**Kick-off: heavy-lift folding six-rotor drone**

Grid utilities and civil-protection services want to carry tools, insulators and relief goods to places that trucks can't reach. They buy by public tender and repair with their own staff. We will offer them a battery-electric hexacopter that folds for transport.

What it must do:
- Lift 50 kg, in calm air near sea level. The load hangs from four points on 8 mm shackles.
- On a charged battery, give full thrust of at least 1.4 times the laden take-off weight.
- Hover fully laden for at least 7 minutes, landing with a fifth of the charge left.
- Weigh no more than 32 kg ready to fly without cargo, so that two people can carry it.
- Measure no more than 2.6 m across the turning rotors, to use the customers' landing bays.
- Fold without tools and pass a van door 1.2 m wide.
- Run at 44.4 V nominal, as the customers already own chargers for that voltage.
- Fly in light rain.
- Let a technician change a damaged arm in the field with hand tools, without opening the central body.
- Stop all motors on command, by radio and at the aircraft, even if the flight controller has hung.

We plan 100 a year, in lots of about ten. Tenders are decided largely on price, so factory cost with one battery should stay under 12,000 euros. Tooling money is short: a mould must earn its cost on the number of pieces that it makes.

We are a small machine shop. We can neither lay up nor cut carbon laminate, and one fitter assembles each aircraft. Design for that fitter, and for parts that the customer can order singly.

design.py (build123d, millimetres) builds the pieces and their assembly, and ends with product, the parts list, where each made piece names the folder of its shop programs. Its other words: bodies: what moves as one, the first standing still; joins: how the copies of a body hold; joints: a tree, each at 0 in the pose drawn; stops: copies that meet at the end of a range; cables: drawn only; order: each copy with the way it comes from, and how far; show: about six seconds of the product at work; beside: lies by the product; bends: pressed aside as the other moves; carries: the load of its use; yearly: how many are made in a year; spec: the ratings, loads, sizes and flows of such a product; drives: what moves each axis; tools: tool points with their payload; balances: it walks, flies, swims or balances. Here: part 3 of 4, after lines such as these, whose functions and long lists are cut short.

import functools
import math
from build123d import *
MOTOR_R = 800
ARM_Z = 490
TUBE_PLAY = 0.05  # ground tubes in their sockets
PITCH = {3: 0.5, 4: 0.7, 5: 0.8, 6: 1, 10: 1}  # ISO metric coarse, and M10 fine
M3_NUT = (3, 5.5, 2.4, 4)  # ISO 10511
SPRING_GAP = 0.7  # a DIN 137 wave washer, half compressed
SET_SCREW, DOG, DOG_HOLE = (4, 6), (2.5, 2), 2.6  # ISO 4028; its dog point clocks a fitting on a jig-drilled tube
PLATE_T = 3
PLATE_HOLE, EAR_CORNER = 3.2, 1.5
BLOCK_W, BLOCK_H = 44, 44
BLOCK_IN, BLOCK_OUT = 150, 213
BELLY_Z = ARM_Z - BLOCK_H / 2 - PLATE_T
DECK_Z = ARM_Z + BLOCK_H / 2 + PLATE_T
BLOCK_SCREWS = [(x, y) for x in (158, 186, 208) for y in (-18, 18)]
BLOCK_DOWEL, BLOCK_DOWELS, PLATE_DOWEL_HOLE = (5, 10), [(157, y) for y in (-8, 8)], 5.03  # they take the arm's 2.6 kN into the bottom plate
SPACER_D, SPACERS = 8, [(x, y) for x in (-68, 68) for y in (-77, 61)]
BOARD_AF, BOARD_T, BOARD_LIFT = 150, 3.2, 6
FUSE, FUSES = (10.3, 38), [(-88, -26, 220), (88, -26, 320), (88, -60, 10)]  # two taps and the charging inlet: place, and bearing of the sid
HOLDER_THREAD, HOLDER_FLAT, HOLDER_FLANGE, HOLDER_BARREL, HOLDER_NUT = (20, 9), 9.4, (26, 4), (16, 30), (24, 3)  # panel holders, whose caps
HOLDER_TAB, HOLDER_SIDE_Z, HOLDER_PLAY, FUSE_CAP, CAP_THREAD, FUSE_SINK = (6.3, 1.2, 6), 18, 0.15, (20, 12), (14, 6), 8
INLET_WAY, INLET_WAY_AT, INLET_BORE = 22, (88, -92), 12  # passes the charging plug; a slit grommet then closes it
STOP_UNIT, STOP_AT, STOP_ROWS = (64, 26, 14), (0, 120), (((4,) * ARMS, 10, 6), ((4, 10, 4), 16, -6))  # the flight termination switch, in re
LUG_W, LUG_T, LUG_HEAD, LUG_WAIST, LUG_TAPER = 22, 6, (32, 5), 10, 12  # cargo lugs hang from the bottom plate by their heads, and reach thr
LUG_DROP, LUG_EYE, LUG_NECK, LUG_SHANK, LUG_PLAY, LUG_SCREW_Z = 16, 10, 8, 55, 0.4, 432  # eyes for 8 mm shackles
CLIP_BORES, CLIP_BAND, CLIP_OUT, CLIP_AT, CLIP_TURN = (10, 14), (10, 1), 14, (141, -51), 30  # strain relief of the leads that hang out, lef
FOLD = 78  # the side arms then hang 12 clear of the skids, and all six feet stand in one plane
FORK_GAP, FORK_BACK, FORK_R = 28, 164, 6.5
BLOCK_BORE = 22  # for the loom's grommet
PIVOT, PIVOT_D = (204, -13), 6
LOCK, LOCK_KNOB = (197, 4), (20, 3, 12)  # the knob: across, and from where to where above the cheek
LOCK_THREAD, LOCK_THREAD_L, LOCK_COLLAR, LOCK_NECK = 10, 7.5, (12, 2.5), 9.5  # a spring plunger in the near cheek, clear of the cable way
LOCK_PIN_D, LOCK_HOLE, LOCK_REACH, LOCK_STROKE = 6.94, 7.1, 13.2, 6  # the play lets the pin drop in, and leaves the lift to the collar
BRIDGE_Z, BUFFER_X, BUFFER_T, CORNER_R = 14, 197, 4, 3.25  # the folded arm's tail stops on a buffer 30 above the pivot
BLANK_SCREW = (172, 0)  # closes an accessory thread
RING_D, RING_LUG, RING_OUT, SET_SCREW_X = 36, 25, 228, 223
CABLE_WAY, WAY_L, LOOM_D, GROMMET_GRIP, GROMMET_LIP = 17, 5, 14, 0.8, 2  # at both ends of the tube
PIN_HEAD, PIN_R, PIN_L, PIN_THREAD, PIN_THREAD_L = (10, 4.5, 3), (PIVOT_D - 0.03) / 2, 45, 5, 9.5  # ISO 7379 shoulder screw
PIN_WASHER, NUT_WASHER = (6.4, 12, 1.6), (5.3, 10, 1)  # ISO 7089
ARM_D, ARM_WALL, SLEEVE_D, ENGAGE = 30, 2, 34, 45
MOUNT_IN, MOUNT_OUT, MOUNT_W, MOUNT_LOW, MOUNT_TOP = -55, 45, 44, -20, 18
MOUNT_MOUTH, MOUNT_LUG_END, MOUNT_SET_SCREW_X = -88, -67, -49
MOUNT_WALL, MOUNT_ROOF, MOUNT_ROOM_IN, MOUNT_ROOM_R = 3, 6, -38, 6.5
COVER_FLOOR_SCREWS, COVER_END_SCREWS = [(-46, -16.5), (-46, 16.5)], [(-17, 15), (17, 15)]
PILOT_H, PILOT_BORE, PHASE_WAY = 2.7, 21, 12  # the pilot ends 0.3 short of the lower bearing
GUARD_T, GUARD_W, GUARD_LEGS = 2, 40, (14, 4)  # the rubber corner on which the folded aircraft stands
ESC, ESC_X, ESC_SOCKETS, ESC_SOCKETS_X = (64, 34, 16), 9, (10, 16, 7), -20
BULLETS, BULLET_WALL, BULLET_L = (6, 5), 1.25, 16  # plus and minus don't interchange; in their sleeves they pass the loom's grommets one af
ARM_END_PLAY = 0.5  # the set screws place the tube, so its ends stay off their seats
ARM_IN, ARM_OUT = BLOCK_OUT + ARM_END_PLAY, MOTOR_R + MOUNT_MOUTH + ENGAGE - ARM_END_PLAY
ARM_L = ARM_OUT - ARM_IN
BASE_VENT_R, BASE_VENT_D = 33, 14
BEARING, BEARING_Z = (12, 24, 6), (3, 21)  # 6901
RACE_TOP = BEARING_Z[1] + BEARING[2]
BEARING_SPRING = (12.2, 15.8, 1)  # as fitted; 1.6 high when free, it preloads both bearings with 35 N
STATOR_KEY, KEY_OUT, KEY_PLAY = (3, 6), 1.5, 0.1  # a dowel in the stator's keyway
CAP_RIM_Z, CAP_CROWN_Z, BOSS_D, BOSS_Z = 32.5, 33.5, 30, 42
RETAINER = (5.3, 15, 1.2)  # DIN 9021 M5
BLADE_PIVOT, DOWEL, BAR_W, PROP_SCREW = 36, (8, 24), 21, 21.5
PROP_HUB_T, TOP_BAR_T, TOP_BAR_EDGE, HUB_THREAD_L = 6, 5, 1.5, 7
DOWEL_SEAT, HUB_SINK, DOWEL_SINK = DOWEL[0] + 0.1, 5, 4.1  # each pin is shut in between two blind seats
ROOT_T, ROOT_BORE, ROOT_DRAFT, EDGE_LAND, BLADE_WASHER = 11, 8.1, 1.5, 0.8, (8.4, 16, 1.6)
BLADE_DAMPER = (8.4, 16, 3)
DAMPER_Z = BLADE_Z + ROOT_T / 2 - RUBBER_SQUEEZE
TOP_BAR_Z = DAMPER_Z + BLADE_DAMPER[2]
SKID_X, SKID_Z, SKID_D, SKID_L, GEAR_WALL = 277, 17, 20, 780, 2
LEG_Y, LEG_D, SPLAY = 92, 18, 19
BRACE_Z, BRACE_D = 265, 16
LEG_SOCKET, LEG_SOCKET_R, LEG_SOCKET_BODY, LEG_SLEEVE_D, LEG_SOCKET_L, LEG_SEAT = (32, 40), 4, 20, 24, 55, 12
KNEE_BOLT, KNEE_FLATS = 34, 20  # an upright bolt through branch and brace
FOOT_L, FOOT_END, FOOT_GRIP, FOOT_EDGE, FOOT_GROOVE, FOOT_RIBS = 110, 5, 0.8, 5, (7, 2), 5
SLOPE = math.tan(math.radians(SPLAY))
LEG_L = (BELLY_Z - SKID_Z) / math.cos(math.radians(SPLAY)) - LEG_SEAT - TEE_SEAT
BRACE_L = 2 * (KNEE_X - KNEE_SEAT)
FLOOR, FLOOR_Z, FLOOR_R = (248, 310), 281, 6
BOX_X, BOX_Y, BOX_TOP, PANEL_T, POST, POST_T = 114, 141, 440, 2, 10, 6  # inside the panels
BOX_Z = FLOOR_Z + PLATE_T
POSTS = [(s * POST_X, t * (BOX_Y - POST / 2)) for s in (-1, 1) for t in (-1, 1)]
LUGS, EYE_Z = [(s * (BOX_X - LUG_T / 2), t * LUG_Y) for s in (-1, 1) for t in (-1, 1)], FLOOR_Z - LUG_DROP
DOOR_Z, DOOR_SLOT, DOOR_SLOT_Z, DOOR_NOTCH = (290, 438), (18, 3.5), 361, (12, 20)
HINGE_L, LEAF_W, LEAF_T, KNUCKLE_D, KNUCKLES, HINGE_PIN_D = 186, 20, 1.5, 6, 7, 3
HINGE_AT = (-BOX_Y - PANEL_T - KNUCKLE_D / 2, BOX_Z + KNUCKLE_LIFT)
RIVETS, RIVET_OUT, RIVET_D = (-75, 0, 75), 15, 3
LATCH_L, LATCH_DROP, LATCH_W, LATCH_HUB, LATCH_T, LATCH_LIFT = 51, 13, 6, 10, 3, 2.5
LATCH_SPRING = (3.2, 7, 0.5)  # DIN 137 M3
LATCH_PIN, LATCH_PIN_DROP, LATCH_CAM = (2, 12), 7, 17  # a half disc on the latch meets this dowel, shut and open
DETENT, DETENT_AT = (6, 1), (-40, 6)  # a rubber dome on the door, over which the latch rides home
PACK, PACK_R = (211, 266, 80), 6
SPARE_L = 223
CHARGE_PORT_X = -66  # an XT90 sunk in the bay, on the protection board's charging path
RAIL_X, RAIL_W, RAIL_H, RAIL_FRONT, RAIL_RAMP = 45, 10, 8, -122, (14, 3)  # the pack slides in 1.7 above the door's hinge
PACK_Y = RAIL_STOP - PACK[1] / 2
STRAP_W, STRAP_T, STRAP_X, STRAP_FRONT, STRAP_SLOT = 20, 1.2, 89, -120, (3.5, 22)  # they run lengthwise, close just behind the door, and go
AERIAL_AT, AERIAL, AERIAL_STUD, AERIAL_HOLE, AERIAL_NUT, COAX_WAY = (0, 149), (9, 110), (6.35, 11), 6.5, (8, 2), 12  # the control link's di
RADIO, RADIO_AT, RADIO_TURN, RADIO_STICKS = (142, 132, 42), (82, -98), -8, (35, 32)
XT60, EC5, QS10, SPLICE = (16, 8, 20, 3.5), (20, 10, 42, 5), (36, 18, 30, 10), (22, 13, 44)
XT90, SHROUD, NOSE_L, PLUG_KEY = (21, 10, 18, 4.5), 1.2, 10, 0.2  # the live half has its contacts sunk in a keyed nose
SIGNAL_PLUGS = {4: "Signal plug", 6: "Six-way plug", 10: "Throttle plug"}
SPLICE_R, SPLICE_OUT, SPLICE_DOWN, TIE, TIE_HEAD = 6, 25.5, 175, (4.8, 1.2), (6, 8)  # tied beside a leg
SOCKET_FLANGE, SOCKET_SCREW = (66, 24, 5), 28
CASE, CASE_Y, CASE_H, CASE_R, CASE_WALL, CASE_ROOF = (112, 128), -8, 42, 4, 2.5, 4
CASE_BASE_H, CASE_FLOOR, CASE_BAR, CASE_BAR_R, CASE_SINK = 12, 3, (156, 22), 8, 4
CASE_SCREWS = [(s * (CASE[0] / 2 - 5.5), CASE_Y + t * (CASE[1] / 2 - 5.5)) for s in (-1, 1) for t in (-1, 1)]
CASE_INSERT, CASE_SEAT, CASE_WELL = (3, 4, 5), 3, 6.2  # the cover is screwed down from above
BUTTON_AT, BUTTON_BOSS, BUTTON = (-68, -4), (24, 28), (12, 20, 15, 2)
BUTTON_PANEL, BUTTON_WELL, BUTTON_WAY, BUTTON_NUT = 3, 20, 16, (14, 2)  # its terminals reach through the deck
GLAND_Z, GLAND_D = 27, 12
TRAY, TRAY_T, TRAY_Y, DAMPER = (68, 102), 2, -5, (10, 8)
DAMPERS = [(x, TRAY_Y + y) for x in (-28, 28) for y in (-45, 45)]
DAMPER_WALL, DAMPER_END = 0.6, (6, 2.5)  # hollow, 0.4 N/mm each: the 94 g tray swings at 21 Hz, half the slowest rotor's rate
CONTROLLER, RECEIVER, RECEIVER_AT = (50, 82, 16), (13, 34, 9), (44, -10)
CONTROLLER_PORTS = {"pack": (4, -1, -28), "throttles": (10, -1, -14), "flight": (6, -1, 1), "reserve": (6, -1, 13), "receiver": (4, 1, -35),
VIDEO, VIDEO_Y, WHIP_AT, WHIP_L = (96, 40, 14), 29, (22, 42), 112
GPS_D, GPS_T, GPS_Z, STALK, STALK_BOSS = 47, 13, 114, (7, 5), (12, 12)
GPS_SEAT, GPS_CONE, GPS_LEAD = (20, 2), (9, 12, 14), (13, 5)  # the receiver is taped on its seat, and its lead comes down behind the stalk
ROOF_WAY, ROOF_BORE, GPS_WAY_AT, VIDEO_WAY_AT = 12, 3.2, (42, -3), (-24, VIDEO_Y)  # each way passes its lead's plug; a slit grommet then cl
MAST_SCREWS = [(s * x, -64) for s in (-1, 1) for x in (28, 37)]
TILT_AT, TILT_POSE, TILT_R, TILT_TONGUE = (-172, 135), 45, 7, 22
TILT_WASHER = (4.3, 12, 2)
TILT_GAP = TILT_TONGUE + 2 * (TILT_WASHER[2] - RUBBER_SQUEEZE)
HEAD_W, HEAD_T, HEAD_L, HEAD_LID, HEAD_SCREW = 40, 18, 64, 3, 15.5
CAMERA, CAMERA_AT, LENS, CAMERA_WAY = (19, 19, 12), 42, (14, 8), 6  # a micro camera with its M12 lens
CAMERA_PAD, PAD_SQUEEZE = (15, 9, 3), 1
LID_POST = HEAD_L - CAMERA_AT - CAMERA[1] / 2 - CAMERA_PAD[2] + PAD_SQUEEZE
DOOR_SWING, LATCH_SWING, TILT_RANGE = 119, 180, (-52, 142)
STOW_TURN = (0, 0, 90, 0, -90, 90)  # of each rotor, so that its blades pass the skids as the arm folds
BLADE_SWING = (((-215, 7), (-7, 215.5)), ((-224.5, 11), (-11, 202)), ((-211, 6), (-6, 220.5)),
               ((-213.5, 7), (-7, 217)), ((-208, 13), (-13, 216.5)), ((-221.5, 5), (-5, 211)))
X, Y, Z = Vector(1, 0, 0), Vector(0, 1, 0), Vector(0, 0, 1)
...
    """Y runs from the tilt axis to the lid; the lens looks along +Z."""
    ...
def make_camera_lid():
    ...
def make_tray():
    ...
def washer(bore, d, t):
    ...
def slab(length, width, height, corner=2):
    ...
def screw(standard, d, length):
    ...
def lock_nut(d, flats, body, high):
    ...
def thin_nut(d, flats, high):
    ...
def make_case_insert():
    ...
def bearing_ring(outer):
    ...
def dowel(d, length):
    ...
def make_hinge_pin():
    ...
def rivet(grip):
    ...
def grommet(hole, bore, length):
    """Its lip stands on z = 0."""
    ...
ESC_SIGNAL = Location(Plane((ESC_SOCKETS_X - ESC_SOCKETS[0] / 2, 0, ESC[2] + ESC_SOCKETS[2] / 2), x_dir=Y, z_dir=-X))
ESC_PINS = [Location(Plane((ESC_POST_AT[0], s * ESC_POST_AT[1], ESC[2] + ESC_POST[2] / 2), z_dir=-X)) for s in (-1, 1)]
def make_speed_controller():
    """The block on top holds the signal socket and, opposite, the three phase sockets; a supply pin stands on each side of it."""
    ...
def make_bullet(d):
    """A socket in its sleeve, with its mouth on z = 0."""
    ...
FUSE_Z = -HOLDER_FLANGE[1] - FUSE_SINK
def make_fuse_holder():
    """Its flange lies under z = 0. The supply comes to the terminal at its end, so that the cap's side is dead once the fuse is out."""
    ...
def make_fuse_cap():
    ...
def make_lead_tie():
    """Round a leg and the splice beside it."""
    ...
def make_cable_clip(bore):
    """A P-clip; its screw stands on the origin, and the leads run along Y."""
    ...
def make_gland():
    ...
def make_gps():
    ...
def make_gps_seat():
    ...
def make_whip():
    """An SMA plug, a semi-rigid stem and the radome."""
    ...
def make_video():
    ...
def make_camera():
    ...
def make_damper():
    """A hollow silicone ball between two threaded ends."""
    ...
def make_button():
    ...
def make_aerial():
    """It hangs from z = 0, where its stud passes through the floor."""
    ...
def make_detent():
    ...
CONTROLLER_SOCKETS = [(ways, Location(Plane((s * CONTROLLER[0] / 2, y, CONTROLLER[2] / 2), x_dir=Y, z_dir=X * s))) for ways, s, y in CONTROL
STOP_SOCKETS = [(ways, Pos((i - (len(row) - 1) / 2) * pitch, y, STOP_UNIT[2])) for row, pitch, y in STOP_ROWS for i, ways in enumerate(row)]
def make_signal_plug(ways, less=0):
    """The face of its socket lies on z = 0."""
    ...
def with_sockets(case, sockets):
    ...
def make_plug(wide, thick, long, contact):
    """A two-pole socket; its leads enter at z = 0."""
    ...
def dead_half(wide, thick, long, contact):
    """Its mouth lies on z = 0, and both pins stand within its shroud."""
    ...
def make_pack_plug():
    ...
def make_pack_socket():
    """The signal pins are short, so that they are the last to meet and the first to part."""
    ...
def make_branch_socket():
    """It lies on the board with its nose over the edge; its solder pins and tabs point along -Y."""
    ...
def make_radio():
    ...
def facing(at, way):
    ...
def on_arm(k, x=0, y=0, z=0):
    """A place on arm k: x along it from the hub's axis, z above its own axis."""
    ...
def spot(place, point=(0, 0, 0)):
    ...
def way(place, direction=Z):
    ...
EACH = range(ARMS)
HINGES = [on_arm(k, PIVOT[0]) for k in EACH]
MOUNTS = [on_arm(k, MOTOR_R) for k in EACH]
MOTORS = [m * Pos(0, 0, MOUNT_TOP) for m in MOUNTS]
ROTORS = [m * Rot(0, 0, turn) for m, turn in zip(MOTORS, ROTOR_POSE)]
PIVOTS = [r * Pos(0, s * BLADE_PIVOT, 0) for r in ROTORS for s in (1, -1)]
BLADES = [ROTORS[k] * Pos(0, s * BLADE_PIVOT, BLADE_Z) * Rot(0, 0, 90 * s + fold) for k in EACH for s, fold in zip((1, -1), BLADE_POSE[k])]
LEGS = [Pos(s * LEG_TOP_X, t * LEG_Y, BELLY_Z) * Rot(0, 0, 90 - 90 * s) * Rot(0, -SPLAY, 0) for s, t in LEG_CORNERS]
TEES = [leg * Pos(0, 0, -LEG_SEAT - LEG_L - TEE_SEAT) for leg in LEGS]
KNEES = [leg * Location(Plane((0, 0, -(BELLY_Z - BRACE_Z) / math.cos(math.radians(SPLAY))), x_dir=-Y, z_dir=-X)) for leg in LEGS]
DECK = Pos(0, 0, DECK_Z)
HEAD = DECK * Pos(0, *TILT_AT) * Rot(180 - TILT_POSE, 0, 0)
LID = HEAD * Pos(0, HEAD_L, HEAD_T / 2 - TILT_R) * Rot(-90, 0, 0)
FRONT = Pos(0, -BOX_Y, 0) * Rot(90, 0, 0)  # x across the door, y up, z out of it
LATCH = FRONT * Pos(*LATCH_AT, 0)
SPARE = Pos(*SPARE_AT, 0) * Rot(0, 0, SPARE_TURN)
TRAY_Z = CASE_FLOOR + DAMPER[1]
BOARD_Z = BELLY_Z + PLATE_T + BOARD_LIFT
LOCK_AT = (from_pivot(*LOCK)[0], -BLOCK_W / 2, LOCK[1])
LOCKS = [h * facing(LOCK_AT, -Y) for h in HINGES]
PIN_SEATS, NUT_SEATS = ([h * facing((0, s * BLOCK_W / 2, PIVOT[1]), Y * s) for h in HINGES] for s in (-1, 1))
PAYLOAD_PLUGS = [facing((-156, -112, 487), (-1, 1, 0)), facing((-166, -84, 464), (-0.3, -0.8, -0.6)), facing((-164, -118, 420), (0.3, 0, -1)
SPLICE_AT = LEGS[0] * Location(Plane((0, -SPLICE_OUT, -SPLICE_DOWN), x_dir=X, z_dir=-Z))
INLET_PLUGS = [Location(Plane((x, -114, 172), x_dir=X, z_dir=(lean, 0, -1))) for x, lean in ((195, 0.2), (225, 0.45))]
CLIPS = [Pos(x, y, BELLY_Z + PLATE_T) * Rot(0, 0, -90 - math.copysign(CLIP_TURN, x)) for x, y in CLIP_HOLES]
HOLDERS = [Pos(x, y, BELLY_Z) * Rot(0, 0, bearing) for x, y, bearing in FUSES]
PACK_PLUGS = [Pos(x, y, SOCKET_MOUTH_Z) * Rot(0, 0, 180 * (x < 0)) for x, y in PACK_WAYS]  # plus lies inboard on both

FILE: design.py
FITTED = Pos(0, PACK_Y, BOX_Z + RAIL_H) * Rot(0, 0, 180)
CHARGE_PLUG = FITTED * Pos(on_bay(PACK[1], CHARGE_PORT_X, -NOSE_L))
ESCS = [m * Pos(ESC_X, 0, MOUNT_FLOOR) for m in MOUNTS]
BRANCHES = [on_arm(k, 0, 0, BOARD_Z + BOARD_T + XT90[1] / 2 - ARM_Z) * across_arm(BOARD_AF / 2).location for k in EACH]
CONTROLLER_AT, STOP = DECK * Pos(0, TRAY_Y, TRAY_Z + TRAY_T), Pos(*STOP_AT, BELLY_Z + PLATE_T)
CONTROLLER_PLUGS, STOP_PLUGS = {port: CONTROLLER_AT * p for port, (_, p) in zip(CONTROLLER_PORTS, CONTROLLER_SOCKETS)}, [STOP * p for _, p in STOP_SOCKETS]
SIGNAL_SOCKETS = [*(("Stop unit-1", ways, STOP * p) for ways, p in STOP_SOCKETS), *(("Flight controller-1", ways, CONTROLLER_AT * p) for ways, p in CONTROLLER_SOCKETS),
                  *((f"Speed controller-{k + 1}", 4, ESCS[k] * ESC_SIGNAL) for k in EACH)]
BUTTON_TOP, AERIAL_FOOT = DECK * Pos(*BUTTON_AT, CASE_BASE_H), Pos(*AERIAL_AT, FLOOR_Z)
SPARE_PLUGS = [Location(Plane((300, -190, 37), x_dir=X, z_dir=Y)), Location(Plane((244, -272, 18), x_dir=Y, z_dir=(0.3, 0, -1)))]


def on_tube(place, at, outward, d):
    """A set screw with its shoulder on a tube of that size."""
    return place * facing(Vector(at) + outward * ((d - TUBE_PLAY) / 2 + SET_SCREW[1] - DOG[1]), outward)


# Each fastener: its standard, size, length, and the places of its copies.
SCREWS = {
    "Deck screw": ("ISO4762", 3, 10, [on_arm(k, x, y, DECK_Z - ARM_Z) for k in EACH for x, y in BLOCK_SCREWS]),
    "Belly screw": ("ISO7380", 3, 10, [on_arm(k, x, y, BELLY_Z - ARM_Z) * Rot(180, 0, 0) for k in EACH for x, y in BLOCK_SCREWS[:4]]),
    "Spacer screw": ("ISO7380", 3, 10, [facing((x, y, BELLY_Z), -Z) for x, y in SPACERS]),
    "Case screw": ("ISO4762", 3, 18, [DECK * Pos(x, y, CASE_BASE_H - CASE_SINK) for x, y in SPACERS]),
    "Board screw": ("ISO4762", 3, 18, [Pos(x, y, BOARD_Z + BOARD_T) for x, y in BOARD_HOLES]),
    "Leg screw": ("ISO7380", 4, 10, [Pos(x, y, BELLY_Z + PLATE_T) for x, y in LEG_HOLES]),
    "Lug screw": ("ISO7380", 3, 8, [facing((math.copysign(BOX_X + PANEL_T, x), y, LUG_SCREW_Z), (x, 0, 0)) for x, y in LUGS]),
    "Rail screw": ("TAPPING", 2.9, 9.5, [facing((x, y, FLOOR_Z), -Z) for x, y in RAIL_HOLES]),
    "Hanger screw": ("ISO7380", 3, 10, [Pos(x, y, BELLY_Z + PLATE_T) for x, y in HANGER_HOLES]),
    "Clip screw": ("ISO7380", 3, 12, [clip * Pos(0, 0, 2 * CLIP_BAND[1]) for clip in CLIPS]),
    "Socket screw": ("ISO7380", 3, 8, [facing((x, y, BELLY_Z), -Z) for x, y in SOCKET_HOLES]),
    "Block screw": ("ISO7380", 3, 6, [on_arm(k) * facing((BLANK_SCREW[0], -BLOCK_W / 2, BLANK_SCREW[1]), -Y) for k in EACH]),
    "Set screw": ("ISO4028", *SET_SCREW, [*(on_tube(on_arm(k), (x, 0, 0), -Y, ARM_D) for k in EACH for x in (SET_SCREW_X, MOTOR_R + MOUNT_SET_SCREW_X)),
                                          *(on_tube(tee, (0, 0, 0), -X, SKID_D) for tee in TEES)]),
    "Socket clamp screw": ("ISO4762", 3, 12, [h * p for h in HINGES for p in clamp_screws(*SOCKET_CLAMP)]),
    "Mount clamp screw": ("ISO4762", 3, 12, [m * p for m in MOUNTS for p in clamp_screws(*MOUNT_CLAMP)]),
    "Cover screw": ("ISO7380", 3, 6, [m * p for m in MOUNTS for p in [facing((x, y, MOUNT_LOW), -Z) for x, y in COVER_FLOOR_SCREWS] + [facing((MOUNT_OUT, y, z), X) for y, z in COVER_END_SCREWS]]),
    "Motor screw": ("ISO4762", 4, 12, [m * facing((x, y, -MOUNT_ROOF), -Z) for m in MOTORS for x, y in MOTOR_HOLES]),
    "Shaft screw": ("ISO4762", 5, 10, [r * facing((0, 0, BEARING_Z[0] - RETAINER[2]), -Z) for r in ROTORS]),
    "Hub screw": ("ISO4762", 3, 12, [r * Pos(x, y, BOSS_Z + PROP_HUB_T) for r in ROTORS for x, y in PROP_HOLES]),
    "Bar screw": ("ISO4762", 4, 25, [r * Pos(0, s * PROP_SCREW, TOP_BAR_Z + TOP_BAR_T) for r in ROTORS for s in (1, -1)]),
    "Leg clamp screw": ("ISO4762", 3, 12, [leg * clamp_screws(*LEG_CLAMP)[0] for leg in LEGS]),
    "Tee clamp screw": ("ISO4762", 3, 12, [tee * clamp_screws(*TEE_CLAMP)[0] for tee in TEES]),
    "Brace clamp screw": ("ISO4762", 3, 12, [knee * clamp_screws(*KNEE_CLAMP)[0] for knee in KNEES]),
    "Brace bolt": ("ISO4762", 3, 25, [knee * KNEE_BOLT_HEAD.location for knee in KNEES]),
    "Saddle clamp screw": ("ISO4762", 3, 12, [Pos(x, y, BRACE_Z) * clamp_screws(*SADDLE_CLAMP)[0] for x, y in SADDLES]),
    "Saddle screw": ("ISO7380", 3, 8, [Pos(x, y, BOX_Z) for x, y in SADDLE_HOLES]),
    "Post screw": ("ISO7380", 3, 10, [facing((x, y, FLOOR_Z), -Z) for x, y in POSTS]),
    "Side screw": ("ISO7380", 3, 8, [facing((s * (BOX_X + PANEL_T), y, z), X * s) for s in (-1, 1) for y, z in SIDE_HOLES]),
    "Back screw": ("ISO7380", 3, 8, [facing((x, BOX_Y + PANEL_T, z), Y) for x, z in BACK_HOLES]),
    "Latch screw": ("ISO7380", 3, 12, [LATCH * Pos(0, 0, LATCH_LIFT + LATCH_T + SPRING_GAP)]),
    "Keeper screw": ("TAPPING", 2.9, 9.5, [FRONT * Pos(*KEEPER_HOLE, PANEL_T)]),
    "Damper screw": ("ISO10642", 3, 6, [DECK * facing((x, y, 0), -Z) for x, y in DAMPERS]),
    "Tray screw": ("ISO7380", 3, 5, [DECK * Pos(x, y, TRAY_Z + TRAY_T) for x, y in DAMPERS]),
    "Housing screw": ("ISO4762", 3, 8, [DECK * Pos(x, y, CASE_BASE_H + CASE_SEAT) for x, y in CASE_SCREWS]),
    "Mast screw": ("TAPPING", 2.9, 13, [DECK * facing((x, y, CASE_H - CASE_ROOF), -Z) for x, y in MAST_SCREWS]),
    "Lid screw": ("TAPPING", 2.9, 9.5, [LID * Pos(s * HEAD_SCREW, 0, HEAD_LID) for s in (-1, 1)]),
    "Tilt bolt": ("ISO4762", 4, 45, [HEAD * facing((HEAD_W / 2, 0, 0), X)]),
}


def screws(name):
    *size, places = SCREWS[name]
    return [place * screw(*size) for place in places]


def copies(piece, places):
    return [place * piece for place in places]


def signal_plugs(ways):
    return copies(make_signal_plug(ways), [place for _, count, place in SIGNAL_SOCKETS if count == ways])


if __name__ == "__main__":
    gland_at = DECK * facing((0, CASE_Y - CASE[1] / 2, GLAND_Z), -Y)
    assembly = Compound(children=[
        Pos(0, 0, BELLY_Z) * make_bottom_plate(),  # Bottom plate-1
        Pos(0, 0, DECK_Z - PLATE_T) * make_top_plate(),  # Top plate-1
        *copies(make_hub_spacer(), [Pos(x, y, BELLY_Z + PLATE_T) for x, y in SPACERS]),  # Hub spacer
        Pos(0, 0, BOARD_Z) * make_power_board(),  # Power board-1
        *copies(washer(PLATE_HOLE, 7, BOARD_LIFT), [Pos(x, y, BELLY_Z + PLATE_T) for x, y in BOARD_HOLES]),  # Board spacer
        *copies(lock_nut(*M3_NUT), [facing((x, y, BELLY_Z), -Z) for x, y in BOARD_HOLES]),  # Board nut
        *copies(make_branch_socket(), BRANCHES),  # Branch socket
        *copies(dead_half(*XT90), BRANCHES),  # Branch plug
        STOP * with_sockets(slab(*STOP_UNIT), STOP_SOCKETS),  # Stop unit-1
        *signal_plugs(4),  # Signal plug
        *signal_plugs(6),  # Six-way plug
        *signal_plugs(10),  # Throttle plug
        *copies(make_fuse_holder(), HOLDERS),  # Fuse holder
        *copies(thin_nut(HOLDER_THREAD[0], *HOLDER_NUT), [h * Pos(0, 0, PLATE_T) for h in HOLDERS]),  # Holder nut
        *copies(dowel(*FUSE), [h * Pos(0, 0, FUSE_Z) for h in HOLDERS[:2]]),  # Payload fuse
        HOLDERS[2] * Pos(0, 0, FUSE_Z) * dowel(*FUSE),  # Inlet fuse-1
        *copies(make_fuse_cap(), [h * Pos(0, 0, -HOLDER_FLANGE[1]) for h in HOLDERS]),  # Fuse cap
        Pos(*INLET_WAY_AT, BELLY_Z + PLATE_T) * grommet(INLET_WAY, INLET_BORE, PLATE_T + 1),  # Inlet grommet-1
        *copies(make_cargo_lug(), [Location(Plane((x - LUG_T / 2, y, LUG_TOP), x_dir=Y, z_dir=X)) for x, y in LUGS]),  # Cargo lug
        *copies(make_hinge_block(), HINGES),  # Hinge block
        *copies(dowel(*BLOCK_DOWEL), [Pos(x, y, BELLY_Z) for x, y in on_arms(BLOCK_DOWELS)]),  # Block dowel
        *copies(make_fold_buffer(), HINGES),  # Fold buffer
        *copies(make_arm_socket(), HINGES),  # Arm socket
        *copies(washer(*PIN_WASHER), PIN_SEATS),  # Pin washer
        *copies(make_hinge_pin(), [p * Pos(0, 0, PIN_WASHER[2]) for p in PIN_SEATS]),  # Hinge pin
        *copies(washer(*NUT_WASHER), NUT_SEATS),  # Nut washer
        *copies(lock_nut(5, 8, 4.7, 6.2), [p * Pos(0, 0, NUT_WASHER[2]) for p in NUT_SEATS]),  # Hinge nut
        *copies(make_lock_body(), LOCKS),  # Lock body
        *copies(make_lock_pin(), LOCKS),  # Lock pin
        *copies(make_tube(ARM_D, ARM_WALL, ARM_L, ARM_HOLES), [on_arm(k) * Location(Plane((ARM_IN, 0, 0), x_dir=-Y, z_dir=X)) for k in EACH]),  # Arm tube
        *copies(grommet(BLOCK_BORE, LOOM_D, FORK_BACK - BLOCK_IN), [on_arm(k) * facing((BLOCK_IN, 0, 0), -X) for k in EACH]),  # Block grommet
        *copies(grommet(CABLE_WAY, LOOM_D, WAY_L), [on_arm(k) * facing((x, 0, 0), X * s) for k in EACH for x, s in ((BLOCK_OUT, 1), (ARM_OUT + ARM_END_PLAY, -1))]),  # Tube grommet
        *copies(grommet(PHASE_WAY, PHASE_WAY - 3, MOUNT_ROOF), [m * facing((BASE_VENT_R, 0, -MOUNT_ROOF), -Z) for m in MOTORS]),  # Phase grommet
        *copies(make_motor_mount(), MOUNTS),  # Motor mount
        *copies(make_mount_cover(), MOUNTS),  # Mount cover
        *copies(make_mount_guard(), MOUNTS),  # Mount guard
        *copies(make_speed_controller(), ESCS),  # Speed controller
        *copies(make_bullet(BULLETS[0]), [esc * ESC_PINS[0] for esc in ESCS]),  # Plus bullet
        *copies(make_bullet(BULLETS[1]), [esc * ESC_PINS[1] for esc in ESCS]),  # Minus bullet
        *copies(make_motor_base(), MOTORS),  # Motor base
        *copies(dowel(*STATOR_KEY), [m * facing(Vector(KEY_AT) - X * KEY_OUT, X) for m in MOTORS]),  # Stator key
        *copies(make_stator(), MOTORS),  # Stator
        *copies(make_winding(), MOTORS),  # Stator winding
        *copies(bearing_ring(True), [m * Pos(0, 0, z) for m in MOTORS for z in BEARING_Z]),  # Bearing outer ring
        *copies(bearing_ring(False), [r * Pos(0, 0, z) for r in ROTORS for z in BEARING_Z]),  # Bearing inner ring
        *copies(washer(*BEARING_SPRING), [r * Pos(0, 0, RACE_TOP) for r in ROTORS]),  # Bearing spring
        *copies(make_outer_spacer(), [m * Pos(0, 0, BEARING_Z[0] + BEARING[2]) for m in MOTORS]),  # Outer spacer
        *copies(make_motor_shaft(), ROTORS),  # Motor shaft
        *copies(washer(*RETAINER), [r * Pos(0, 0, BEARING_Z[0] - RETAINER[2]) for r in ROTORS]),  # Shaft washer
        *copies(make_rotor_cap(), ROTORS),  # Rotor cap
        *copies(make_rotor_ring(), ROTORS),  # Rotor ring
        *copies(make_magnets(), ROTORS),  # Rotor magnets
        *copies(make_propeller_hub(), [r * Pos(0, 0, BOSS_Z) for r in ROTORS]),  # Propeller hub
        *copies(dowel(*DOWEL), [p * Pos(0, 0, BOSS_Z + PROP_HUB_T - HUB_SINK) for p in PIVOTS]),  # Blade pin
        *copies(washer(*BLADE_WASHER), [p * Pos(0, 0, BOSS_Z + PROP_HUB_T) for p in PIVOTS]),  # Blade washer
        *copies(make_blade_ccw(), [b for k, b in enumerate(BLADES) if k // 2 % 2 == 0]),  # Blade CCW
        *copies(make_blade_cw(), [b for k, b in enumerate(BLADES) if k // 2 % 2 == 1]),  # Blade CW
        *copies(make_blade_root(), BLADES),  # Blade root
        *copies(washer(*BLADE_DAMPER), [p * Pos(0, 0, DAMPER_Z) for p in PIVOTS]),  # Blade damper
        *copies(make_bar_spacer(), [r * Pos(0, s * PROP_SCREW, BOSS_Z + PROP_HUB_T) for r in ROTORS for s in (1, -1)]),  # Bar spacer
        *copies(make_top_bar(), [r * Pos(0, 0, TOP_BAR_Z) for r in ROTORS]),  # Top bar
        *copies(make_leg_socket(), LEGS),  # Leg socket
        *copies(make_tube(LEG_D, GEAR_WALL, LEG_L), [leg * Pos(0, 0, -LEG_SEAT - LEG_L) for leg in LEGS]),  # Leg tube
        *copies(make_brace_tee(), KNEES),  # Brace tee
        *copies(lock_nut(*M3_NUT), [knee * KNEE_BOLT_HEAD.location * facing((0, 0, -KNEE_FLATS), -Z) for knee in KNEES]),  # Brace nut

        *copies(make_tube(BRACE_D, GEAR_WALL, BRACE_L, bolts=BRACE_HOLES), [Location(Plane((-BRACE_L / 2, t * LEG_Y, BRACE_Z), x_dir=Z, z_dir=X)) for t in (-1, 1)]),  # Brace tube
        *copies(make_saddle(), [Pos(x, y, BRACE_Z) for x, y in SADDLES]),  # Saddle
        *copies(make_skid_tee(), TEES),  # Skid tee
        *copies(make_tube(SKID_D, GEAR_WALL, SKID_L, SKID_HOLES), [Location(Plane((s * SKID_X, -SKID_L / 2, SKID_Z), x_dir=(-s, 0, -SLOPE), z_dir=Y)) for s in (1, -1)]),  # Skid tube
        *copies(make_skid_sleeve(), [facing((s * SKID_X, t * (SKID_L / 2 + FOOT_END - FOOT_L), SKID_Z), Y * t) for s, t in LEG_CORNERS]),  # Skid sleeve
        Pos(0, 0, FLOOR_Z) * make_box_floor(),  # Box floor-1
        *copies(make_box_post(), [Pos(x, y, BOX_Z) for x, y in POSTS]),  # Box post
        *copies(make_box_side(), [Location(Plane((x, 0, BOX_Z), x_dir=Y, z_dir=X)) for x in (-BOX_X - PANEL_T, BOX_X)]),  # Box side
        Pos(0, BOX_Y + PANEL_T, BOX_Z) * Rot(90, 0, 0) * make_box_back(),  # Box back-1
        FRONT * Pos(0, BOX_Z, 0) * make_box_door(),  # Box door-1
        Pos(0, -BOX_Y, DOOR_Z[1]) * make_plug_keeper(),  # Plug keeper-1
        *copies(make_hanger(), [Pos(s * (BOX_X - POST / 2), 0, BELLY_Z - POST / 2) for s in (-1, 1)]),  # Hanger
        Pos(0, *HINGE_AT) * make_hinge_leaf(False),  # Floor leaf-1
        Pos(0, *HINGE_AT) * make_hinge_leaf(True),  # Door leaf-1
        *copies(rivet(LEAF_T + PLATE_T), [Pos(x, y, BOX_Z + LEAF_T) for x, y in FLOOR_RIVETS]),  # Floor rivet
        *copies(rivet(LEAF_T + PANEL_T), [FRONT * Pos(x, z, PANEL_T + LEAF_T) for x, z in DOOR_RIVETS]),  # Door rivet
        LATCH * washer(PLATE_HOLE, 7, LATCH_LIFT),  # Latch spacer-1
        LATCH * Pos(0, 0, LATCH_LIFT) * make_latch(),  # Latch-1
        LATCH * Pos(0, 0, LATCH_LIFT + LATCH_T) * washer(*LATCH_SPRING),  # Latch spring-1
        LATCH * Pos(0, -LATCH_PIN_DROP, -LATCH_PIN_SINK) * dowel(*LATCH_PIN),  # Latch pin-1
        LATCH * Pos(*DETENT_AT, PANEL_T) * make_detent(),  # Latch detent-1
        *copies(make_pack_rail(), [Location(Plane((s * RAIL_X - RAIL_W / 2, 0, BOX_Z), x_dir=Y, z_dir=X)) for s in (-1, 1)]),  # Pack rail
        FITTED * make_pack(PACK[1]),  # Battery pack-1
        SPARE * make_pack(SPARE_L),  # Spare pack-1
        *copies(make_strap(), [Pos(s * STRAP_X, 0, BOX_Z) for s in (-1, 1)]),  # Pack strap
        AERIAL_FOOT * make_aerial(),  # Control antenna-1
        AERIAL_FOOT * Pos(0, 0, PLATE_T) * thin_nut(AERIAL_STUD[0], *AERIAL_NUT),  # Antenna nut-1
        Pos(*AERIAL_AT, BELLY_Z + PLATE_T) * grommet(COAX_WAY, COAX_WAY - 3, PLATE_T + 1),  # Coax grommet-1
        DECK * make_case_base(),  # Case base-1
        *copies(make_case_insert(), [DECK * Pos(x, y, CASE_BASE_H) for x, y in CASE_SCREWS]),  # Case insert
        DECK * make_case_cover(),  # Case cover-1
        *copies(make_damper(), [DECK * Pos(x, y, CASE_FLOOR) for x, y in DAMPERS]),  # Damper
        DECK * Pos(0, TRAY_Y, TRAY_Z) * make_tray(),  # Tray-1
        CONTROLLER_AT * with_sockets(slab(*CONTROLLER, 4), CONTROLLER_SOCKETS),  # Flight controller-1
        DECK * Pos(*RECEIVER_AT, CASE_FLOOR) * slab(*RECEIVER),  # Receiver-1
        BUTTON_TOP * make_button(),  # Arming button-1
        BUTTON_TOP * Pos(0, 0, -BUTTON_PANEL - BUTTON_NUT[1]) * thin_nut(BUTTON[0], *BUTTON_NUT),  # Button nut-1
        DECK * Pos(0, VIDEO_Y, CASE_H) * make_video(),  # Video transmitter-1
        DECK * Pos(*WHIP_AT, CASE_H + VIDEO[2]) * make_whip(),  # Video antenna-1
        DECK * Pos(0, 0, CASE_H) * washer(STALK[1], STALK[0], GPS_Z - GPS_SEAT[1] - CASE_H),  # GPS stalk-1
        DECK * Pos(0, 0, GPS_Z) * make_gps_seat(),  # GPS seat-1
        DECK * Pos(0, 0, GPS_Z) * make_gps(),  # GPS receiver-1
        DECK * Pos(*GPS_WAY_AT, CASE_H) * grommet(ROOF_WAY, ROOF_BORE, CASE_ROOF),  # Roof grommet-1
        gland_at * make_gland(),  # Gland-1
        gland_at * Pos(0, 0, -CASE_WALL - 3) * thin_nut(GLAND_D, 15, 3),  # Gland nut-1
        DECK * make_camera_mast(),  # Camera mast-1
        HEAD * make_camera_head(),  # Camera head-1
        HEAD * Pos(0, CAMERA_AT, HEAD_T / 2 - TILT_R) * make_camera(),  # Camera-1
        LID * make_camera_lid(),  # Camera lid-1
        LID * Pos(0, 0, -LID_POST - CAMERA_PAD[2]) * slab(*CAMERA_PAD, 1),  # Camera pad-1
        *copies(washer(*TILT_WASHER), [HEAD * facing((s * TILT_GAP / 2, 0, 0), X * -s) for s in (-1, 1)]),  # Tilt washer
        HEAD * facing((-HEAD_W / 2, 0, 0), -X) * lock_nut(4, 7, 3.2, 5),  # Tilt nut-1
        CLIPS[0] * make_cable_clip(CLIP_BORES[0]),  # Payload clip-1
        CLIPS[1] * make_cable_clip(CLIP_BORES[1]),  # Inlet clip-1
        *copies(lock_nut(*M3_NUT), [facing((x, y, BELLY_Z), -Z) for x, y in CLIP_HOLES]),  # Clip nut
        *copies(make_plug(*XT60), PAYLOAD_PLUGS),  # Payload plug
        SPLICE_AT * slab(*SPLICE, SPLICE_R),  # Lead splice-1
        LEGS[0] * Pos(0, 0, -SPLICE_DOWN - 2 * TIE[0]) * make_lead_tie(),  # Lead tie-1
        *copies(make_plug(*EC5), INLET_PLUGS),  # Inlet plug
        *copies(make_pack_socket(), PACK_PLUGS),  # Pack socket
        *copies(make_pack_plug(), PACK_PLUGS + SPARE_PLUGS),  # Pack plug
        CHARGE_PLUG * dead_half(*XT90),  # Charge plug-1
        Pos(*RADIO_AT, 0) * Rot(0, 0, RADIO_TURN) * make_radio(),  # Radio-1
        *screws("Deck screw"),  # Deck screw
        *screws("Belly screw"),  # Belly screw
        *screws("Spacer screw"),  # Spacer screw
        *screws("Case screw"),  # Case screw
        *screws("Board screw"),  # Board screw
        *screws("Leg screw"),  # Leg screw
        *screws("Lug screw"),  # Lug screw
        *screws("Rail screw"),  # Rail screw
        *screws("Hanger screw"),  # Hanger screw
        *screws("Clip screw"),  # Clip screw
        *screws("Socket screw"),  # Socket screw
        *screws("Block screw"),  # Block screw
        *screws("Set screw"),  # Set screw
        *screws("Socket clamp screw"),  # Socket clamp screw
        *screws("Mount clamp screw"),  # Mount clamp screw
        *screws("Cover screw"),  # Cover screw
        *screws("Motor screw"),  # Motor screw
        *screws("Shaft screw"),  # Shaft screw
        *screws("Hub screw"),  # Hub screw
        *screws("Bar screw"),  # Bar screw
        *screws("Leg clamp screw"),  # Leg clamp screw
        *screws("Tee clamp screw"),  # Tee clamp screw
        *screws("Brace clamp screw"),  # Brace clamp screw
        *screws("Brace bolt"),  # Brace bolt
        *screws("Saddle clamp screw"),  # Saddle clamp screw
        *screws("Saddle screw"),  # Saddle screw
        *screws("Post screw"),  # Post screw
        *screws("Side screw"),  # Side screw
        *screws("Back screw"),  # Back screw
        *screws("Latch screw"),  # Latch screw
        *screws("Keeper screw"),  # Keeper screw
        *screws("Damper screw"),  # Damper screw
        *screws("Tray screw"),  # Tray screw
        *screws("Housing screw"),  # Housing screw
        *screws("Mast screw"),  # Mast screw
        *screws("Lid screw"),  # Lid screw
        *screws("Tilt bolt"),  # Tilt bolt
    ])


# ================================================================ the product
def one(name, k=0):
    return f"{name}-{k + 1}"


def some(name, count, k=0):
    """The k-th run of count copies."""
    return [one(name, k * count + i) for i in range(count)]


def all_of(name):
    return some(name, len(SCREWS[name][3]))


def plugs_of(unit):
    """The signal plugs in its sockets, with their places."""
    row = [ways for _, ways, _ in SIGNAL_SOCKETS]
    return [(one(SIGNAL_PLUGS[ways], row[:i].count(ways)), place) for i, (name, ways, place) in enumerate(SIGNAL_SOCKETS) if name == unit]


def put(names, side=None, travel=60, **more):
    step = {"put": [names] if isinstance(names, str) else names, **more}
    return step if side is None else {**step, "from": list(side), "travel": travel}


def drive_in(name, count=None, k=0):
    """Fits a run of screws, each along its own axis."""
    _, _, length, places = SCREWS[name]
    count = count or len(places)
    ways = {}
    for i in range(k * count, (k + 1) * count):
        ways.setdefault(tuple(way(places[i])), []).append(one(name, i))
    return [put(names, side, length + 2) for side, names in ways.items()]


def made(name, material, finish):
    return {name: {"folder": name.lower().replace(" ", "_"), "material": material, "finish": finish}}


def bought(name, sold_as, finish=None, material=None, grams=None, **more):
    return {name: {"bought": sold_as, **{k: v for k, v in dict(finish=finish, material=material, grams=grams, **more).items() if v is not None}}}


def carbon_tube(name, d, wall, length, holes=()):
    grams, drilled = round(math.pi * (d - wall) * wall * length * 1.6e-3), f", with {len(holes)} jig-drilled holes" if holes else ""
    return bought(name, f"roll-wrapped carbon fibre tube {d} x {d - 2 * wall}, ground, cut to {length:.0f}{drilled}", "#1d212b plastic", "carbon fibre", grams)


def thread(d, start, end, male=False, pitch=None):
    return {"male": male, "d": d, "pitch": pitch or PITCH[d], "from": list(start), "to": list(end)}


def blade_name(i):
    return one("Blade CW" if i // 2 % 2 else "Blade CCW", i // 4 * 2 + i % 2)


ALU, STRONG_ALU, LAMINATE = "aluminium 6061-T6", "aluminium 7075-T6", "phenolic laminate"
BLACK, CARBON, NYLON, BRIGHT = "#222326 anodised aluminium", "#34373d plastic", "#232325 plastic", "aluminium"
BRIGHT_SCREWS = ("Bar screw", "Block screw", "Set screw", "Lid screw", "Latch screw", "Keeper screw")
STRONG_SCREWS = ("Deck screw", "Belly screw")  # class 10.9, black zinc flake
PIECES = [
    *(made(n, STRONG_ALU, "#34373d anodised aluminium") for n in ("Top plate", "Bottom plate")),
    *(made(n, LAMINATE, CARBON) for n in ("Box floor", "Box side", "Box back", "Box door", "Tray")),
    *(made(n, ALU, BLACK) for n in ("Hub spacer", "Cargo lug", "Hinge block", "Motor mount", "Leg socket", "Skid tee", "Brace tee", "Saddle", "Box post", "Hanger")),
    *(made(n, STRONG_ALU, BLACK) for n in ("Arm socket", "Propeller hub", "Top bar", "Blade root", "Latch")),
    made("Mount cover", "aluminium 5052-H32", BLACK),
    *(made(n, ALU, BRIGHT) for n in ("Motor base", "Rotor cap", "Outer spacer")),
    made("Bar spacer", ALU, BLACK),
    made("Motor shaft", "stainless steel 303", "stainless steel"),
    *(made(n, "PA6-GF30", "#4a4c52 plastic") for n in ("Blade CCW", "Blade CW")),
    *(made(n, "PA12", NYLON) for n in ("Case base", "Case cover", "Camera mast", "Camera head", "Camera lid", "Plug keeper")),
    made("Rotor ring", "mild steel S235", "zinc steel"),
    made("Skid sleeve", "rubber EPDM", "black rubber"),
    made("Pack rail", "acetal (POM)", "black plastic"),
    made("Power board", "FR4", "green plastic"),
    carbon_tube("Arm tube", ARM_D, ARM_WALL, ARM_L, ARM_HOLES),
    carbon_tube("Leg tube", LEG_D, GEAR_WALL, LEG_L),
    carbon_tube("Brace tube", BRACE_D, GEAR_WALL, BRACE_L, BRACE_HOLES),
    carbon_tube("Skid tube", SKID_D, GEAR_WALL, SKID_L, SKID_HOLES),
    carbon_tube("GPS stalk", STALK[0], 1, GPS_Z - GPS_SEAT[1] - CASE_H),
    bought("Stator", STATOR_KIT := "wound stator 8323, 36 slots, 47% copper fill, 150 rpm/V, 50 V, 75 A continuous, 110 A peak", "steel", "electrical steel", 390),
    bought("Stator winding", STATOR_KIT, "copper", "copper", 182),
    bought("Rotor magnets", "rotor magnet set for 8323 motor, 42 poles, N45SH", "nickel", "neodymium", 69),
    bought("Bearing outer ring", "BEARING 6901"),
    bought("Bearing inner ring", "BEARING 6901"),
    bought("Bearing spring", "wave spring washer {} x {}, 1.6 free, 35 N at {}".format(*BEARING_SPRING), "steel", "spring steel", 0.2),
    *(bought(n, f"ISO2338 {d}x{length}", "stainless steel") for n, (d, length) in (("Block dowel", BLOCK_DOWEL), ("Stator key", STATOR_KEY), ("Latch pin", LATCH_PIN))),
    bought("Shaft washer", "DIN 9021 M5 wide washer", "stainless steel", "stainless steel", 1.5),
    bought("Speed controller", "brushless speed controller 12S 50 V 120 A, potted, with bullet pins for its supply, bullet sockets for the phases, a current limit, and current and temperature telemetry", "black plastic", "aluminium", 110),
    *(bought(n, f"{d} mm gold bullet socket 100 A in an insulating sleeve", f"{colour} plastic", "brass", 3) for n, d, colour in zip(("Plus bullet", "Minus bullet"), BULLETS, ("red", "black"))),
    bought("Blade pin", f"ISO2338 {DOWEL[0]}x{DOWEL[1]}", "stainless steel"),
    bought("Blade washer", "NYLON M8", "black plastic"),
    *(bought(n, f"EPDM rubber washer {bore} x {d} x {t}, 60 Shore A", "black rubber", "rubber EPDM", grams) for n, (bore, d, t), grams in (("Blade damper", BLADE_DAMPER, 0.5), ("Tilt washer", TILT_WASHER, 0.2))),
    bought("Camera pad", "self-adhesive foam pad {} x {} x {}".format(*CAMERA_PAD), "black foam", "foam", 0.1),
    bought("Hinge pin", f"shoulder screw ISO 7379 {PIVOT_D} x {PIN_L}, M{PIN_THREAD}, class 12.9, black zinc flake", "blackened steel", "alloy steel 42CrMo4", 14,
           threads=[thread(PIN_THREAD, (0, 0, -PIN_L), (0, 0, -PIN_L - PIN_THREAD_L), male=True)]),
    bought("Pin washer", "ISO7089 M6", "blackened steel"),
    bought("Nut washer", "ISO7089 M5", "blackened steel"),
    bought("Hinge nut", "ISO7040 M5", "blackened steel"),
    bought("Lock body", PLUNGER := f"spring-loaded mini indexing plunger M{LOCK_THREAD} x {PITCH[LOCK_THREAD]}, hardened pin 7, stroke {LOCK_STROKE}", "zinc steel", "steel", 6,
           threads=[thread(LOCK_THREAD, (0, 0, 0), (0, 0, -LOCK_THREAD_L), male=True)]),
    bought("Lock pin", PLUNGER, "#6b6e72 plastic", "stainless steel", 9),
    bought("Fold buffer", f"polyurethane buffer strip {BUFFER_T} x {BLOCK_H // 2 - BRIDGE_Z}, 90 Shore A, cut to {FORK_GAP}", "black rubber", "rubber", 1),
    bought("Mount guard", "self-adhesive rubber edge guard {} x {} x {}, cut to {}".format(*GUARD_LEGS, GUARD_T, GUARD_W), "black rubber", "rubber EPDM", 2),
    bought("Latch detent", "self-adhesive rubber bumper {} x {}".format(*DETENT), "black rubber", "rubber", 0.05),
    bought("Case insert", f"INSERT M{CASE_INSERT[0]}x{CASE_INSERT[2]}"),
    bought("Board nut", "ISO10511 M3", "stainless steel"),
    *(bought(n, "ISO10511 M3", "blackened steel") for n in ("Clip nut", "Brace nut")),
    bought("Tilt nut", "ISO10511 M4", "blackened steel"),
    bought("Board spacer", f"nylon spacer 3.2 x 7 x {BOARD_LIFT}", "white plastic", "PA6", 0.2),
    bought("Latch spacer", f"stainless spacer 3.2 x 7 x {LATCH_LIFT}", "stainless steel", "stainless steel", 0.6),
    bought("Latch spring", "DIN137 M3"),
    bought("Floor leaf", PIANO_HINGE := f"piano hinge {2 * LEAF_W} x {LEAF_T}, stainless, cut to {HINGE_L}", "stainless steel", "stainless steel", 66),
    bought("Door leaf", PIANO_HINGE, "blackened steel", "stainless steel", 50),
    bought("Floor rivet", f"RIVET {RIVET_D}x{LEAF_T + PLATE_T}", "blackened steel"),
    bought("Door rivet", f"RIVET {RIVET_D}x{LEAF_T + PANEL_T}", "blackened steel"),
    *(bought(n, f"lithium-ion battery pack 12S{cells}P 44.4 V {5 * cells} Ah of tabless 21700 power cells (5 Ah, 6.5 milliohm, 60 A), with protection board, thermistor, data line, {fuse} A fuse and a charging port of its own",
             "#1272d2 plastic", "PVC", 900 * cells) for n, cells, fuse in (("Battery pack", 10, 600), ("Spare pack", 8, 500))),
    bought("Pack strap", f"hook-and-loop battery strap {STRAP_W} x 800", "black fabric", "fabric", 18, flexible=True),
    bought("Damper", "hollow silicone ball damper {} x {}, 0.4 N/mm, M3 female both ends".format(*DAMPER), "black rubber", "silicone", 1,
           threads=[thread(3, (0, 0, z), (0, 0, z + DAMPER_END[1])) for z in (0, DAMPER[1] - DAMPER_END[1])]),
    bought("Flight controller", "flight controller 5 V 2.5 W, with two supply inputs, three inertial units and barometer", "black plastic", "ABS", 75),
    bought("Receiver", "radio receiver 868/915 MHz 5 V 0.5 W", "black plastic", "ABS", 8),
    bought("Control antenna", "sleeve dipole antenna 868/915 MHz, with SMA bulkhead and RG316 lead", "black plastic", "ABS", 16,
           threads=[thread(AERIAL_STUD[0], (0, 0, 0), (0, 0, AERIAL_STUD[1]), male=True, pitch=0.706)]),
    bought("Antenna nut", "SMA bulkhead nut 1/4-36", "brass", "brass", 0.5, threads=[thread(AERIAL_STUD[0], (0, 0, 0), (0, 0, AERIAL_NUT[1]), pitch=0.706)]),
    bought("Stop unit", "flight termination switch 5 V 0.2 W, potted: cuts six throttle lines on a button or a receiver channel", "black plastic", "ABS", 28),
    *(bought(n, f"JST GH plug, {ways} ways, keyed and latching", "white plastic", "PA6", 0.3) for ways, n in SIGNAL_PLUGS.items()),
    bought("Fuse holder", "panel fuse holder for 10 x 38 cartridges, 32 A, with solder terminals", "black plastic", "PA6", 22,
           threads=[thread(HOLDER_THREAD[0], (0, 0, 0), (0, 0, HOLDER_THREAD[1]), male=True, pitch=1), thread(CAP_THREAD[0], (0, 0, -HOLDER_FLANGE[1]), (0, 0, CAP_THREAD[1] + 2 - HOLDER_FLANGE[1]), pitch=1)]),
    bought("Fuse cap", "screw cap with sprung contact for a 10 x 38 panel holder", "black plastic", "PA6", 7, threads=[thread(CAP_THREAD[0], (0, 0, 0), (0, 0, CAP_THREAD[1]), male=True, pitch=1)]),
    bought("Holder nut", f"panel nut M{HOLDER_THREAD[0]} x 1", "black plastic", "PA6", 1, threads=[thread(HOLDER_THREAD[0], (0, 0, 0), (0, 0, HOLDER_NUT[1]), pitch=1)]),
    *(bought(n, f"ceramic cartridge fuse 10 x 38, {amps} A, 250 V dc, breaks 20 kA", "white plastic", "ceramic", 8) for n, amps in (("Payload fuse", 15), ("Inlet fuse", 32))),
    bought("Arming button", "latching arming push button 12 mm, IP67", "grey plastic", "PA6", 5, threads=[thread(BUTTON[0], (0, 0, 0), (0, 0, 5 - BUTTON[1]), male=True, pitch=0.75)]),
    bought("Button nut", "panel nut M12 x 0.75", "nickel", "brass", 1, threads=[thread(BUTTON[0], (0, 0, 0), (0, 0, BUTTON_NUT[1]), pitch=0.75)]),
    bought("Video transmitter", VIDEO_KIT := "video transmitter 5.8 GHz 2.5 W output, 7 to 36 V, with a 12 V camera outlet, in an aluminium case, with its SMA whip antenna", BLACK, "aluminium", 95),
    bought("Video antenna", VIDEO_KIT, "black plastic", "ABS", 12),
    bought("GPS receiver", "GNSS receiver with compass 5 V 0.3 W", "#606268 plastic", "ABS", 35),
    bought("GPS seat", f"GNSS mast head for a {STALK[0]} mm tube", "black plastic", "PA6", 2),
    bought("Camera", "flight camera 19 x 19 x 20 with M12 lens, 12 V 1 W", "black plastic", "ABS", 9),
    bought("Payload plug", "XT60 socket", "#e2b93b plastic", "PA6", 4),
    bought("Inlet plug", "EC5 anti-spark socket 120 A", "#2a2f8c plastic", "PA6", 12),
    bought("Branch socket", "XT90PW female board socket, 90 A continuous, 120 A peak, with mounting tabs", "#e2b93b plastic", "PA6", 9),
    *(bought(n, "XT90 male plug, 90 A continuous, 120 A peak", "#e2b93b plastic", "PA6", 7) for n in ("Branch plug", "Charge plug")),
    bought("Pack plug", "QS10 anti-spark plug, female, 180 A continuous, 400 A peak, with four signal contacts", "black plastic", "PA6", 38),
    bought("Pack socket", "QS10 panel socket, shrouded male, 180 A continuous, 400 A peak, with four signal contacts", "black plastic", "PA6", 42,
           threads=[thread(3, (x, 0, QS10[2] - SOCKET_FLANGE[2]), (x, 0, QS10[2])) for x in (-SOCKET_SCREW, SOCKET_SCREW)]),
    bought("Lead splice", "two-pole parallel splice in heat-shrink sleeve", "black rubber", "rubber", 20),
    bought("Radio", "two-stick radio transmitter 868/915 MHz", "black plastic", "ABS", 550),
    *(bought(n, f"rubber grommet for a {d} mm hole", "black rubber", "rubber", grams) for n, d, grams in (("Block grommet", BLOCK_BORE, 5), ("Tube grommet", CABLE_WAY, 1), ("Phase grommet", PHASE_WAY, 0.6), ("Coax grommet", COAX_WAY, 0.5))),
    *(bought(n, f"slit rubber grommet for a {d} mm hole", "black rubber", "rubber", grams) for n, d, grams in (("Inlet grommet", INLET_WAY, 2), ("Roof grommet", ROOF_WAY, 1))),
    bought("Lead tie", f"cable tie {TIE[0]} x 200", "black plastic", "PA6", 1, flexible=True),
    *(bought(n, f"nylon P-clip {bore} mm, for M3", "black plastic", "PA6", 1) for n, bore in zip(("Payload clip", "Inlet clip"), CLIP_BORES)),
    bought("Gland", "GLAND M12", "black plastic"),
    bought("Gland nut", "gland lock nut M12 x 1.5", "black plastic", "PA6", 1, threads=[thread(GLAND_D, (0, 0, 0), (0, 0, 3), pitch=1.5)]),
    *(bought(n, f"{s} {'' if s == 'TAPPING' else 'M'}{d}x{length}", "stainless steel" if n in BRIGHT_SCREWS else "blackened steel", "alloy steel 42CrMo4" if n in STRONG_SCREWS else "stainless steel")
      for n, (s, d, length, _) in SCREWS.items()),
]
pieces = {name: entry for piece in PIECES for name, entry in piece.items()}
pieces["Set screw"].update(bought=f"dog-point set screw ISO 4028 M{SET_SCREW[0]} x {SET_SCREW[1]}", grams=0.3, threads=[thread(SET_SCREW[0], (0, 0, 0), (0, 0, DOG[1] - SET_SCREW[1]), male=True)])
pieces["Hinge block"]["threads"] = [thread(LOCK_THREAD, LOCK_AT, (LOCK_AT[0], -FORK_GAP / 2, LOCK[1]))]

bodies = {
    "frame": ["Bottom plate-1"],
    "door": ["Box door-1", "Door leaf-1", "Latch detent-1", "Plug keeper-1", "Keeper screw-1", *some("Door rivet", len(RIVETS))],
    "latch": ["Latch-1"],
    "camera": ["Camera head-1", "Camera-1", "Camera lid-1", "Camera pad-1", *all_of("Lid screw"), "Tilt bolt-1", "Tilt nut-1", *some("Tilt washer", 2)],
}

joins = [  # every screw in a metal thread also has medium threadlocker
    ["GPS stalk-1", "Case cover-1", "glue"], ["GPS seat-1", "GPS stalk-1", "glue"], ["Camera pad-1", "Camera lid-1", "glue"], ["Latch detent-1", "Box door-1", "glue"],
    ["Latch pin-1", "Box post-3", "press"], ["Coax grommet-1", "Bottom plate-1", "press"], *([insert, "Case base-1", "press"] for insert in some("Case insert", len(CASE_SCREWS))),
    ["Inlet grommet-1", "Bottom plate-1", "press"], ["Roof grommet-1", "Case cover-1", "press"],
    ["Stop unit-1", "Bottom plate-1", "glue"],  # mounting tape
    ["Flight controller-1", "Tray-1", "glue"], ["Receiver-1", "Case base-1", "glue"], ["Video transmitter-1", "Case cover-1", "glue"], ["GPS receiver-1", "GPS seat-1", "glue"],  # mounting tape, which peels off
    ["Latch screw-1", "Box post-3", "glue"],  # threadlocker, which keeps the spring's setting
    *([one("Pack plug", i), one("Pack socket", i), "press"] for i in range(2)), ["Charge plug-1", "Battery pack-1", "press"],  # sprung contacts, pulled apart by hand
    *([one("Branch plug", k), one("Branch socket", k), "press"] for k in EACH), *([one("Branch socket", k), "Power board-1", "solder"] for k in EACH),
    *([plug, unit, "press"] for unit in dict.fromkeys(unit for unit, *_ in SIGNAL_SOCKETS) for plug, _ in plugs_of(unit)),
    *([one(bullet, k), one("Speed controller", k), "press"] for k in EACH for bullet in ("Plus bullet", "Minus bullet")),
    *([one("Pack strap", i), "Battery pack-1", "tie"] for i in range(2)),  # closed by hook and loop
    ["Lead tie-1", "Leg tube-1", "tie"], ["Lead tie-1", "Lead splice-1", "tie"],
]
joints = [
    {"name": "latch", "type": "hinge", "on": "frame", "moves": "latch", "at": spot(LATCH), "axis": [0, 1, 0], "range": [0, LATCH_SWING], "holds_by": ["Latch spring-1", "Latch-1"]},
    {"name": "door", "type": "hinge", "on": "frame", "moves": "door", "at": [0, *HINGE_AT], "axis": [1, 0, 0], "range": [0, DOOR_SWING], "after": {"latch": LATCH_SWING}, "holds_by": "hand"},
    {"name": "camera tilt", "type": "hinge", "on": "frame", "moves": "camera", "at": spot(HEAD), "axis": [1, 0, 0], "range": list(TILT_RANGE), "holds_by": ["Tilt washer-1", "Camera mast-1"]},
]
stops = [{"joint": "door", "at": DOOR_SWING, "between": ["Door leaf-1", "Box floor-1"]}, *({"joint": "latch", "at": end, "between": ["Latch-1", "Latch pin-1"]} for end in (0, LATCH_SWING))]
drives = []

for k in EACH:
    arm, rotor, lock, n = f"arm {k + 1}", f"rotor {k + 1}", f"lock {k + 1}", functools.partial(one, k=k)
    bodies[lock] = [n("Lock pin")]
    bodies[arm] = [*map(n, ("Arm socket", "Arm tube", "Motor mount", "Phase grommet", "Mount cover", "Mount guard", "Speed controller", "Motor base", "Outer spacer", "Stator", "Stator winding", "Stator key")),
                   n("Plus bullet"), n("Minus bullet"), plugs_of(n("Speed controller"))[0][0],
                   *some("Set screw", 2, k), *some("Bearing outer ring", 2, k), *some("Tube grommet", 2, k), *some("Socket clamp screw", 2, k), *some("Mount clamp screw", 2, k), *some("Cover screw", 4, k), *some("Motor screw", 4, k)]
    bodies[rotor] = [*map(n, ("Motor shaft", "Rotor cap", "Rotor ring", "Rotor magnets", "Bearing spring", "Shaft washer", "Shaft screw", "Propeller hub", "Top bar")),
                     *some("Bearing inner ring", 2, k), *some("Blade pin", 2, k), *some("Blade washer", 2, k), *some("Blade damper", 2, k), *some("Bar spacer", 2, k), *some("Hub screw", 4, k), *some("Bar screw", 2, k)]
    joins += [[n("Arm socket"), n("Arm tube"), "clamp"], [n("Motor mount"), n("Arm tube"), "clamp"], [n("Motor shaft"), n("Rotor cap"), "press"],
              [n("Stator"), n("Motor base"), "glue"], [n("Rotor ring"), n("Rotor cap"), "glue"], [n("Rotor magnets"), n("Rotor ring"), "glue"], [n("Rotor magnets"), n("Rotor cap"), "glue"],
              *([ring, n("Motor base"), "glue"] for ring in some("Bearing outer ring", 2, k)),  # retaining compound, which lets go when warmed
              [n("Speed controller"), n("Mount cover"), "glue"],  # heat-conducting tape
              [n("Shaft screw"), n("Motor shaft"), "glue"],  # strong threadlocker
              [n("Stator key"), n("Motor base"), "press"], *([pin, n("Hinge block"), "press"] for pin in some("Block dowel", 2, k)),
              [n("Fold buffer"), n("Hinge block"), "glue"], [n("Mount guard"), n("Mount cover"), "glue"],
              [n("Block grommet"), n("Hinge block"), "press"], [n("Phase grommet"), n("Motor mount"), "press"],
              *([grommet, n(holder), "press"] for grommet, holder in zip(some("Tube grommet", 2, k), ("Arm socket", "Motor mount")))]
    joints += [
        {"name": lock, "type": "slide", "on": "frame", "moves": lock, "at": spot(LOCKS[k]), "axis": way(LOCKS[k]), "range": [0, LOCK_STROKE]},
        {"name": f"fold {k + 1}", "type": "hinge", "on": "frame", "moves": arm, "at": spot(HINGES[k], (0, 0, PIVOT[1])), "axis": way(HINGES[k], Y), "range": [0, FOLD],
         "after": {lock: LOCK_STROKE, rotor: STOW_TURN[k]}, "lifted": True, "holds_by": [n("Lock pin"), n("Arm socket")]},
        {"name": rotor, "type": "hinge", "on": arm, "moves": rotor, "at": spot(MOTORS[k]), "axis": [0, 0, 1]},
    ]
    stops += [{"joint": f"fold {k + 1}", "at": 0, "between": [n("Arm socket"), n("Hinge block")]},
              {"joint": f"fold {k + 1}", "at": FOLD, "between": [n("Arm socket"), n("Fold buffer")]}]
    drives += [{"joint": rotor, "by": [n("Stator"), n("Rotor magnets")], "rated": 4.5, "peak": 6.6, "speed": 5100 * 6, "brake": False}]  # hovering takes 1.5 N m empty, and 4.2 with 50 kg
    for i in (2 * k, 2 * k + 1):
        name = f"blade {k + 1}{'ab'[i % 2]}"
        bodies[name] = [blade_name(i), one("Blade root", i)]
        joins += [[blade_name(i), one("Blade root", i), "overmould"]]
        joints += [{"name": name, "type": "hinge", "on": rotor, "moves": name, "at": spot(BLADES[i]), "axis": [0, 0, 1], "range": list(BLADE_SWING[k][i % 2]),
                    "holds_by": [one("Blade damper", i), blade_name(i)]}]

for i, (s, t) in enumerate(LEG_CORNERS):
    n, brace, skid = functools.partial(one, k=i), one("Brace tube", t > 0), one("Skid tube", s < 0)
    joins += [[n("Leg socket"), n("Leg tube"), "clamp"], [n("Brace tee"), n("Leg tube"), "clamp"], [n("Brace tee"), brace, "glue"], [n("Skid tee"), n("Leg tube"), "glue"],
              [n("Skid tee"), skid, "clamp"], [n("Skid sleeve"), skid, "press"], [n("Saddle"), one("Brace tube", i // 2), "clamp"]]
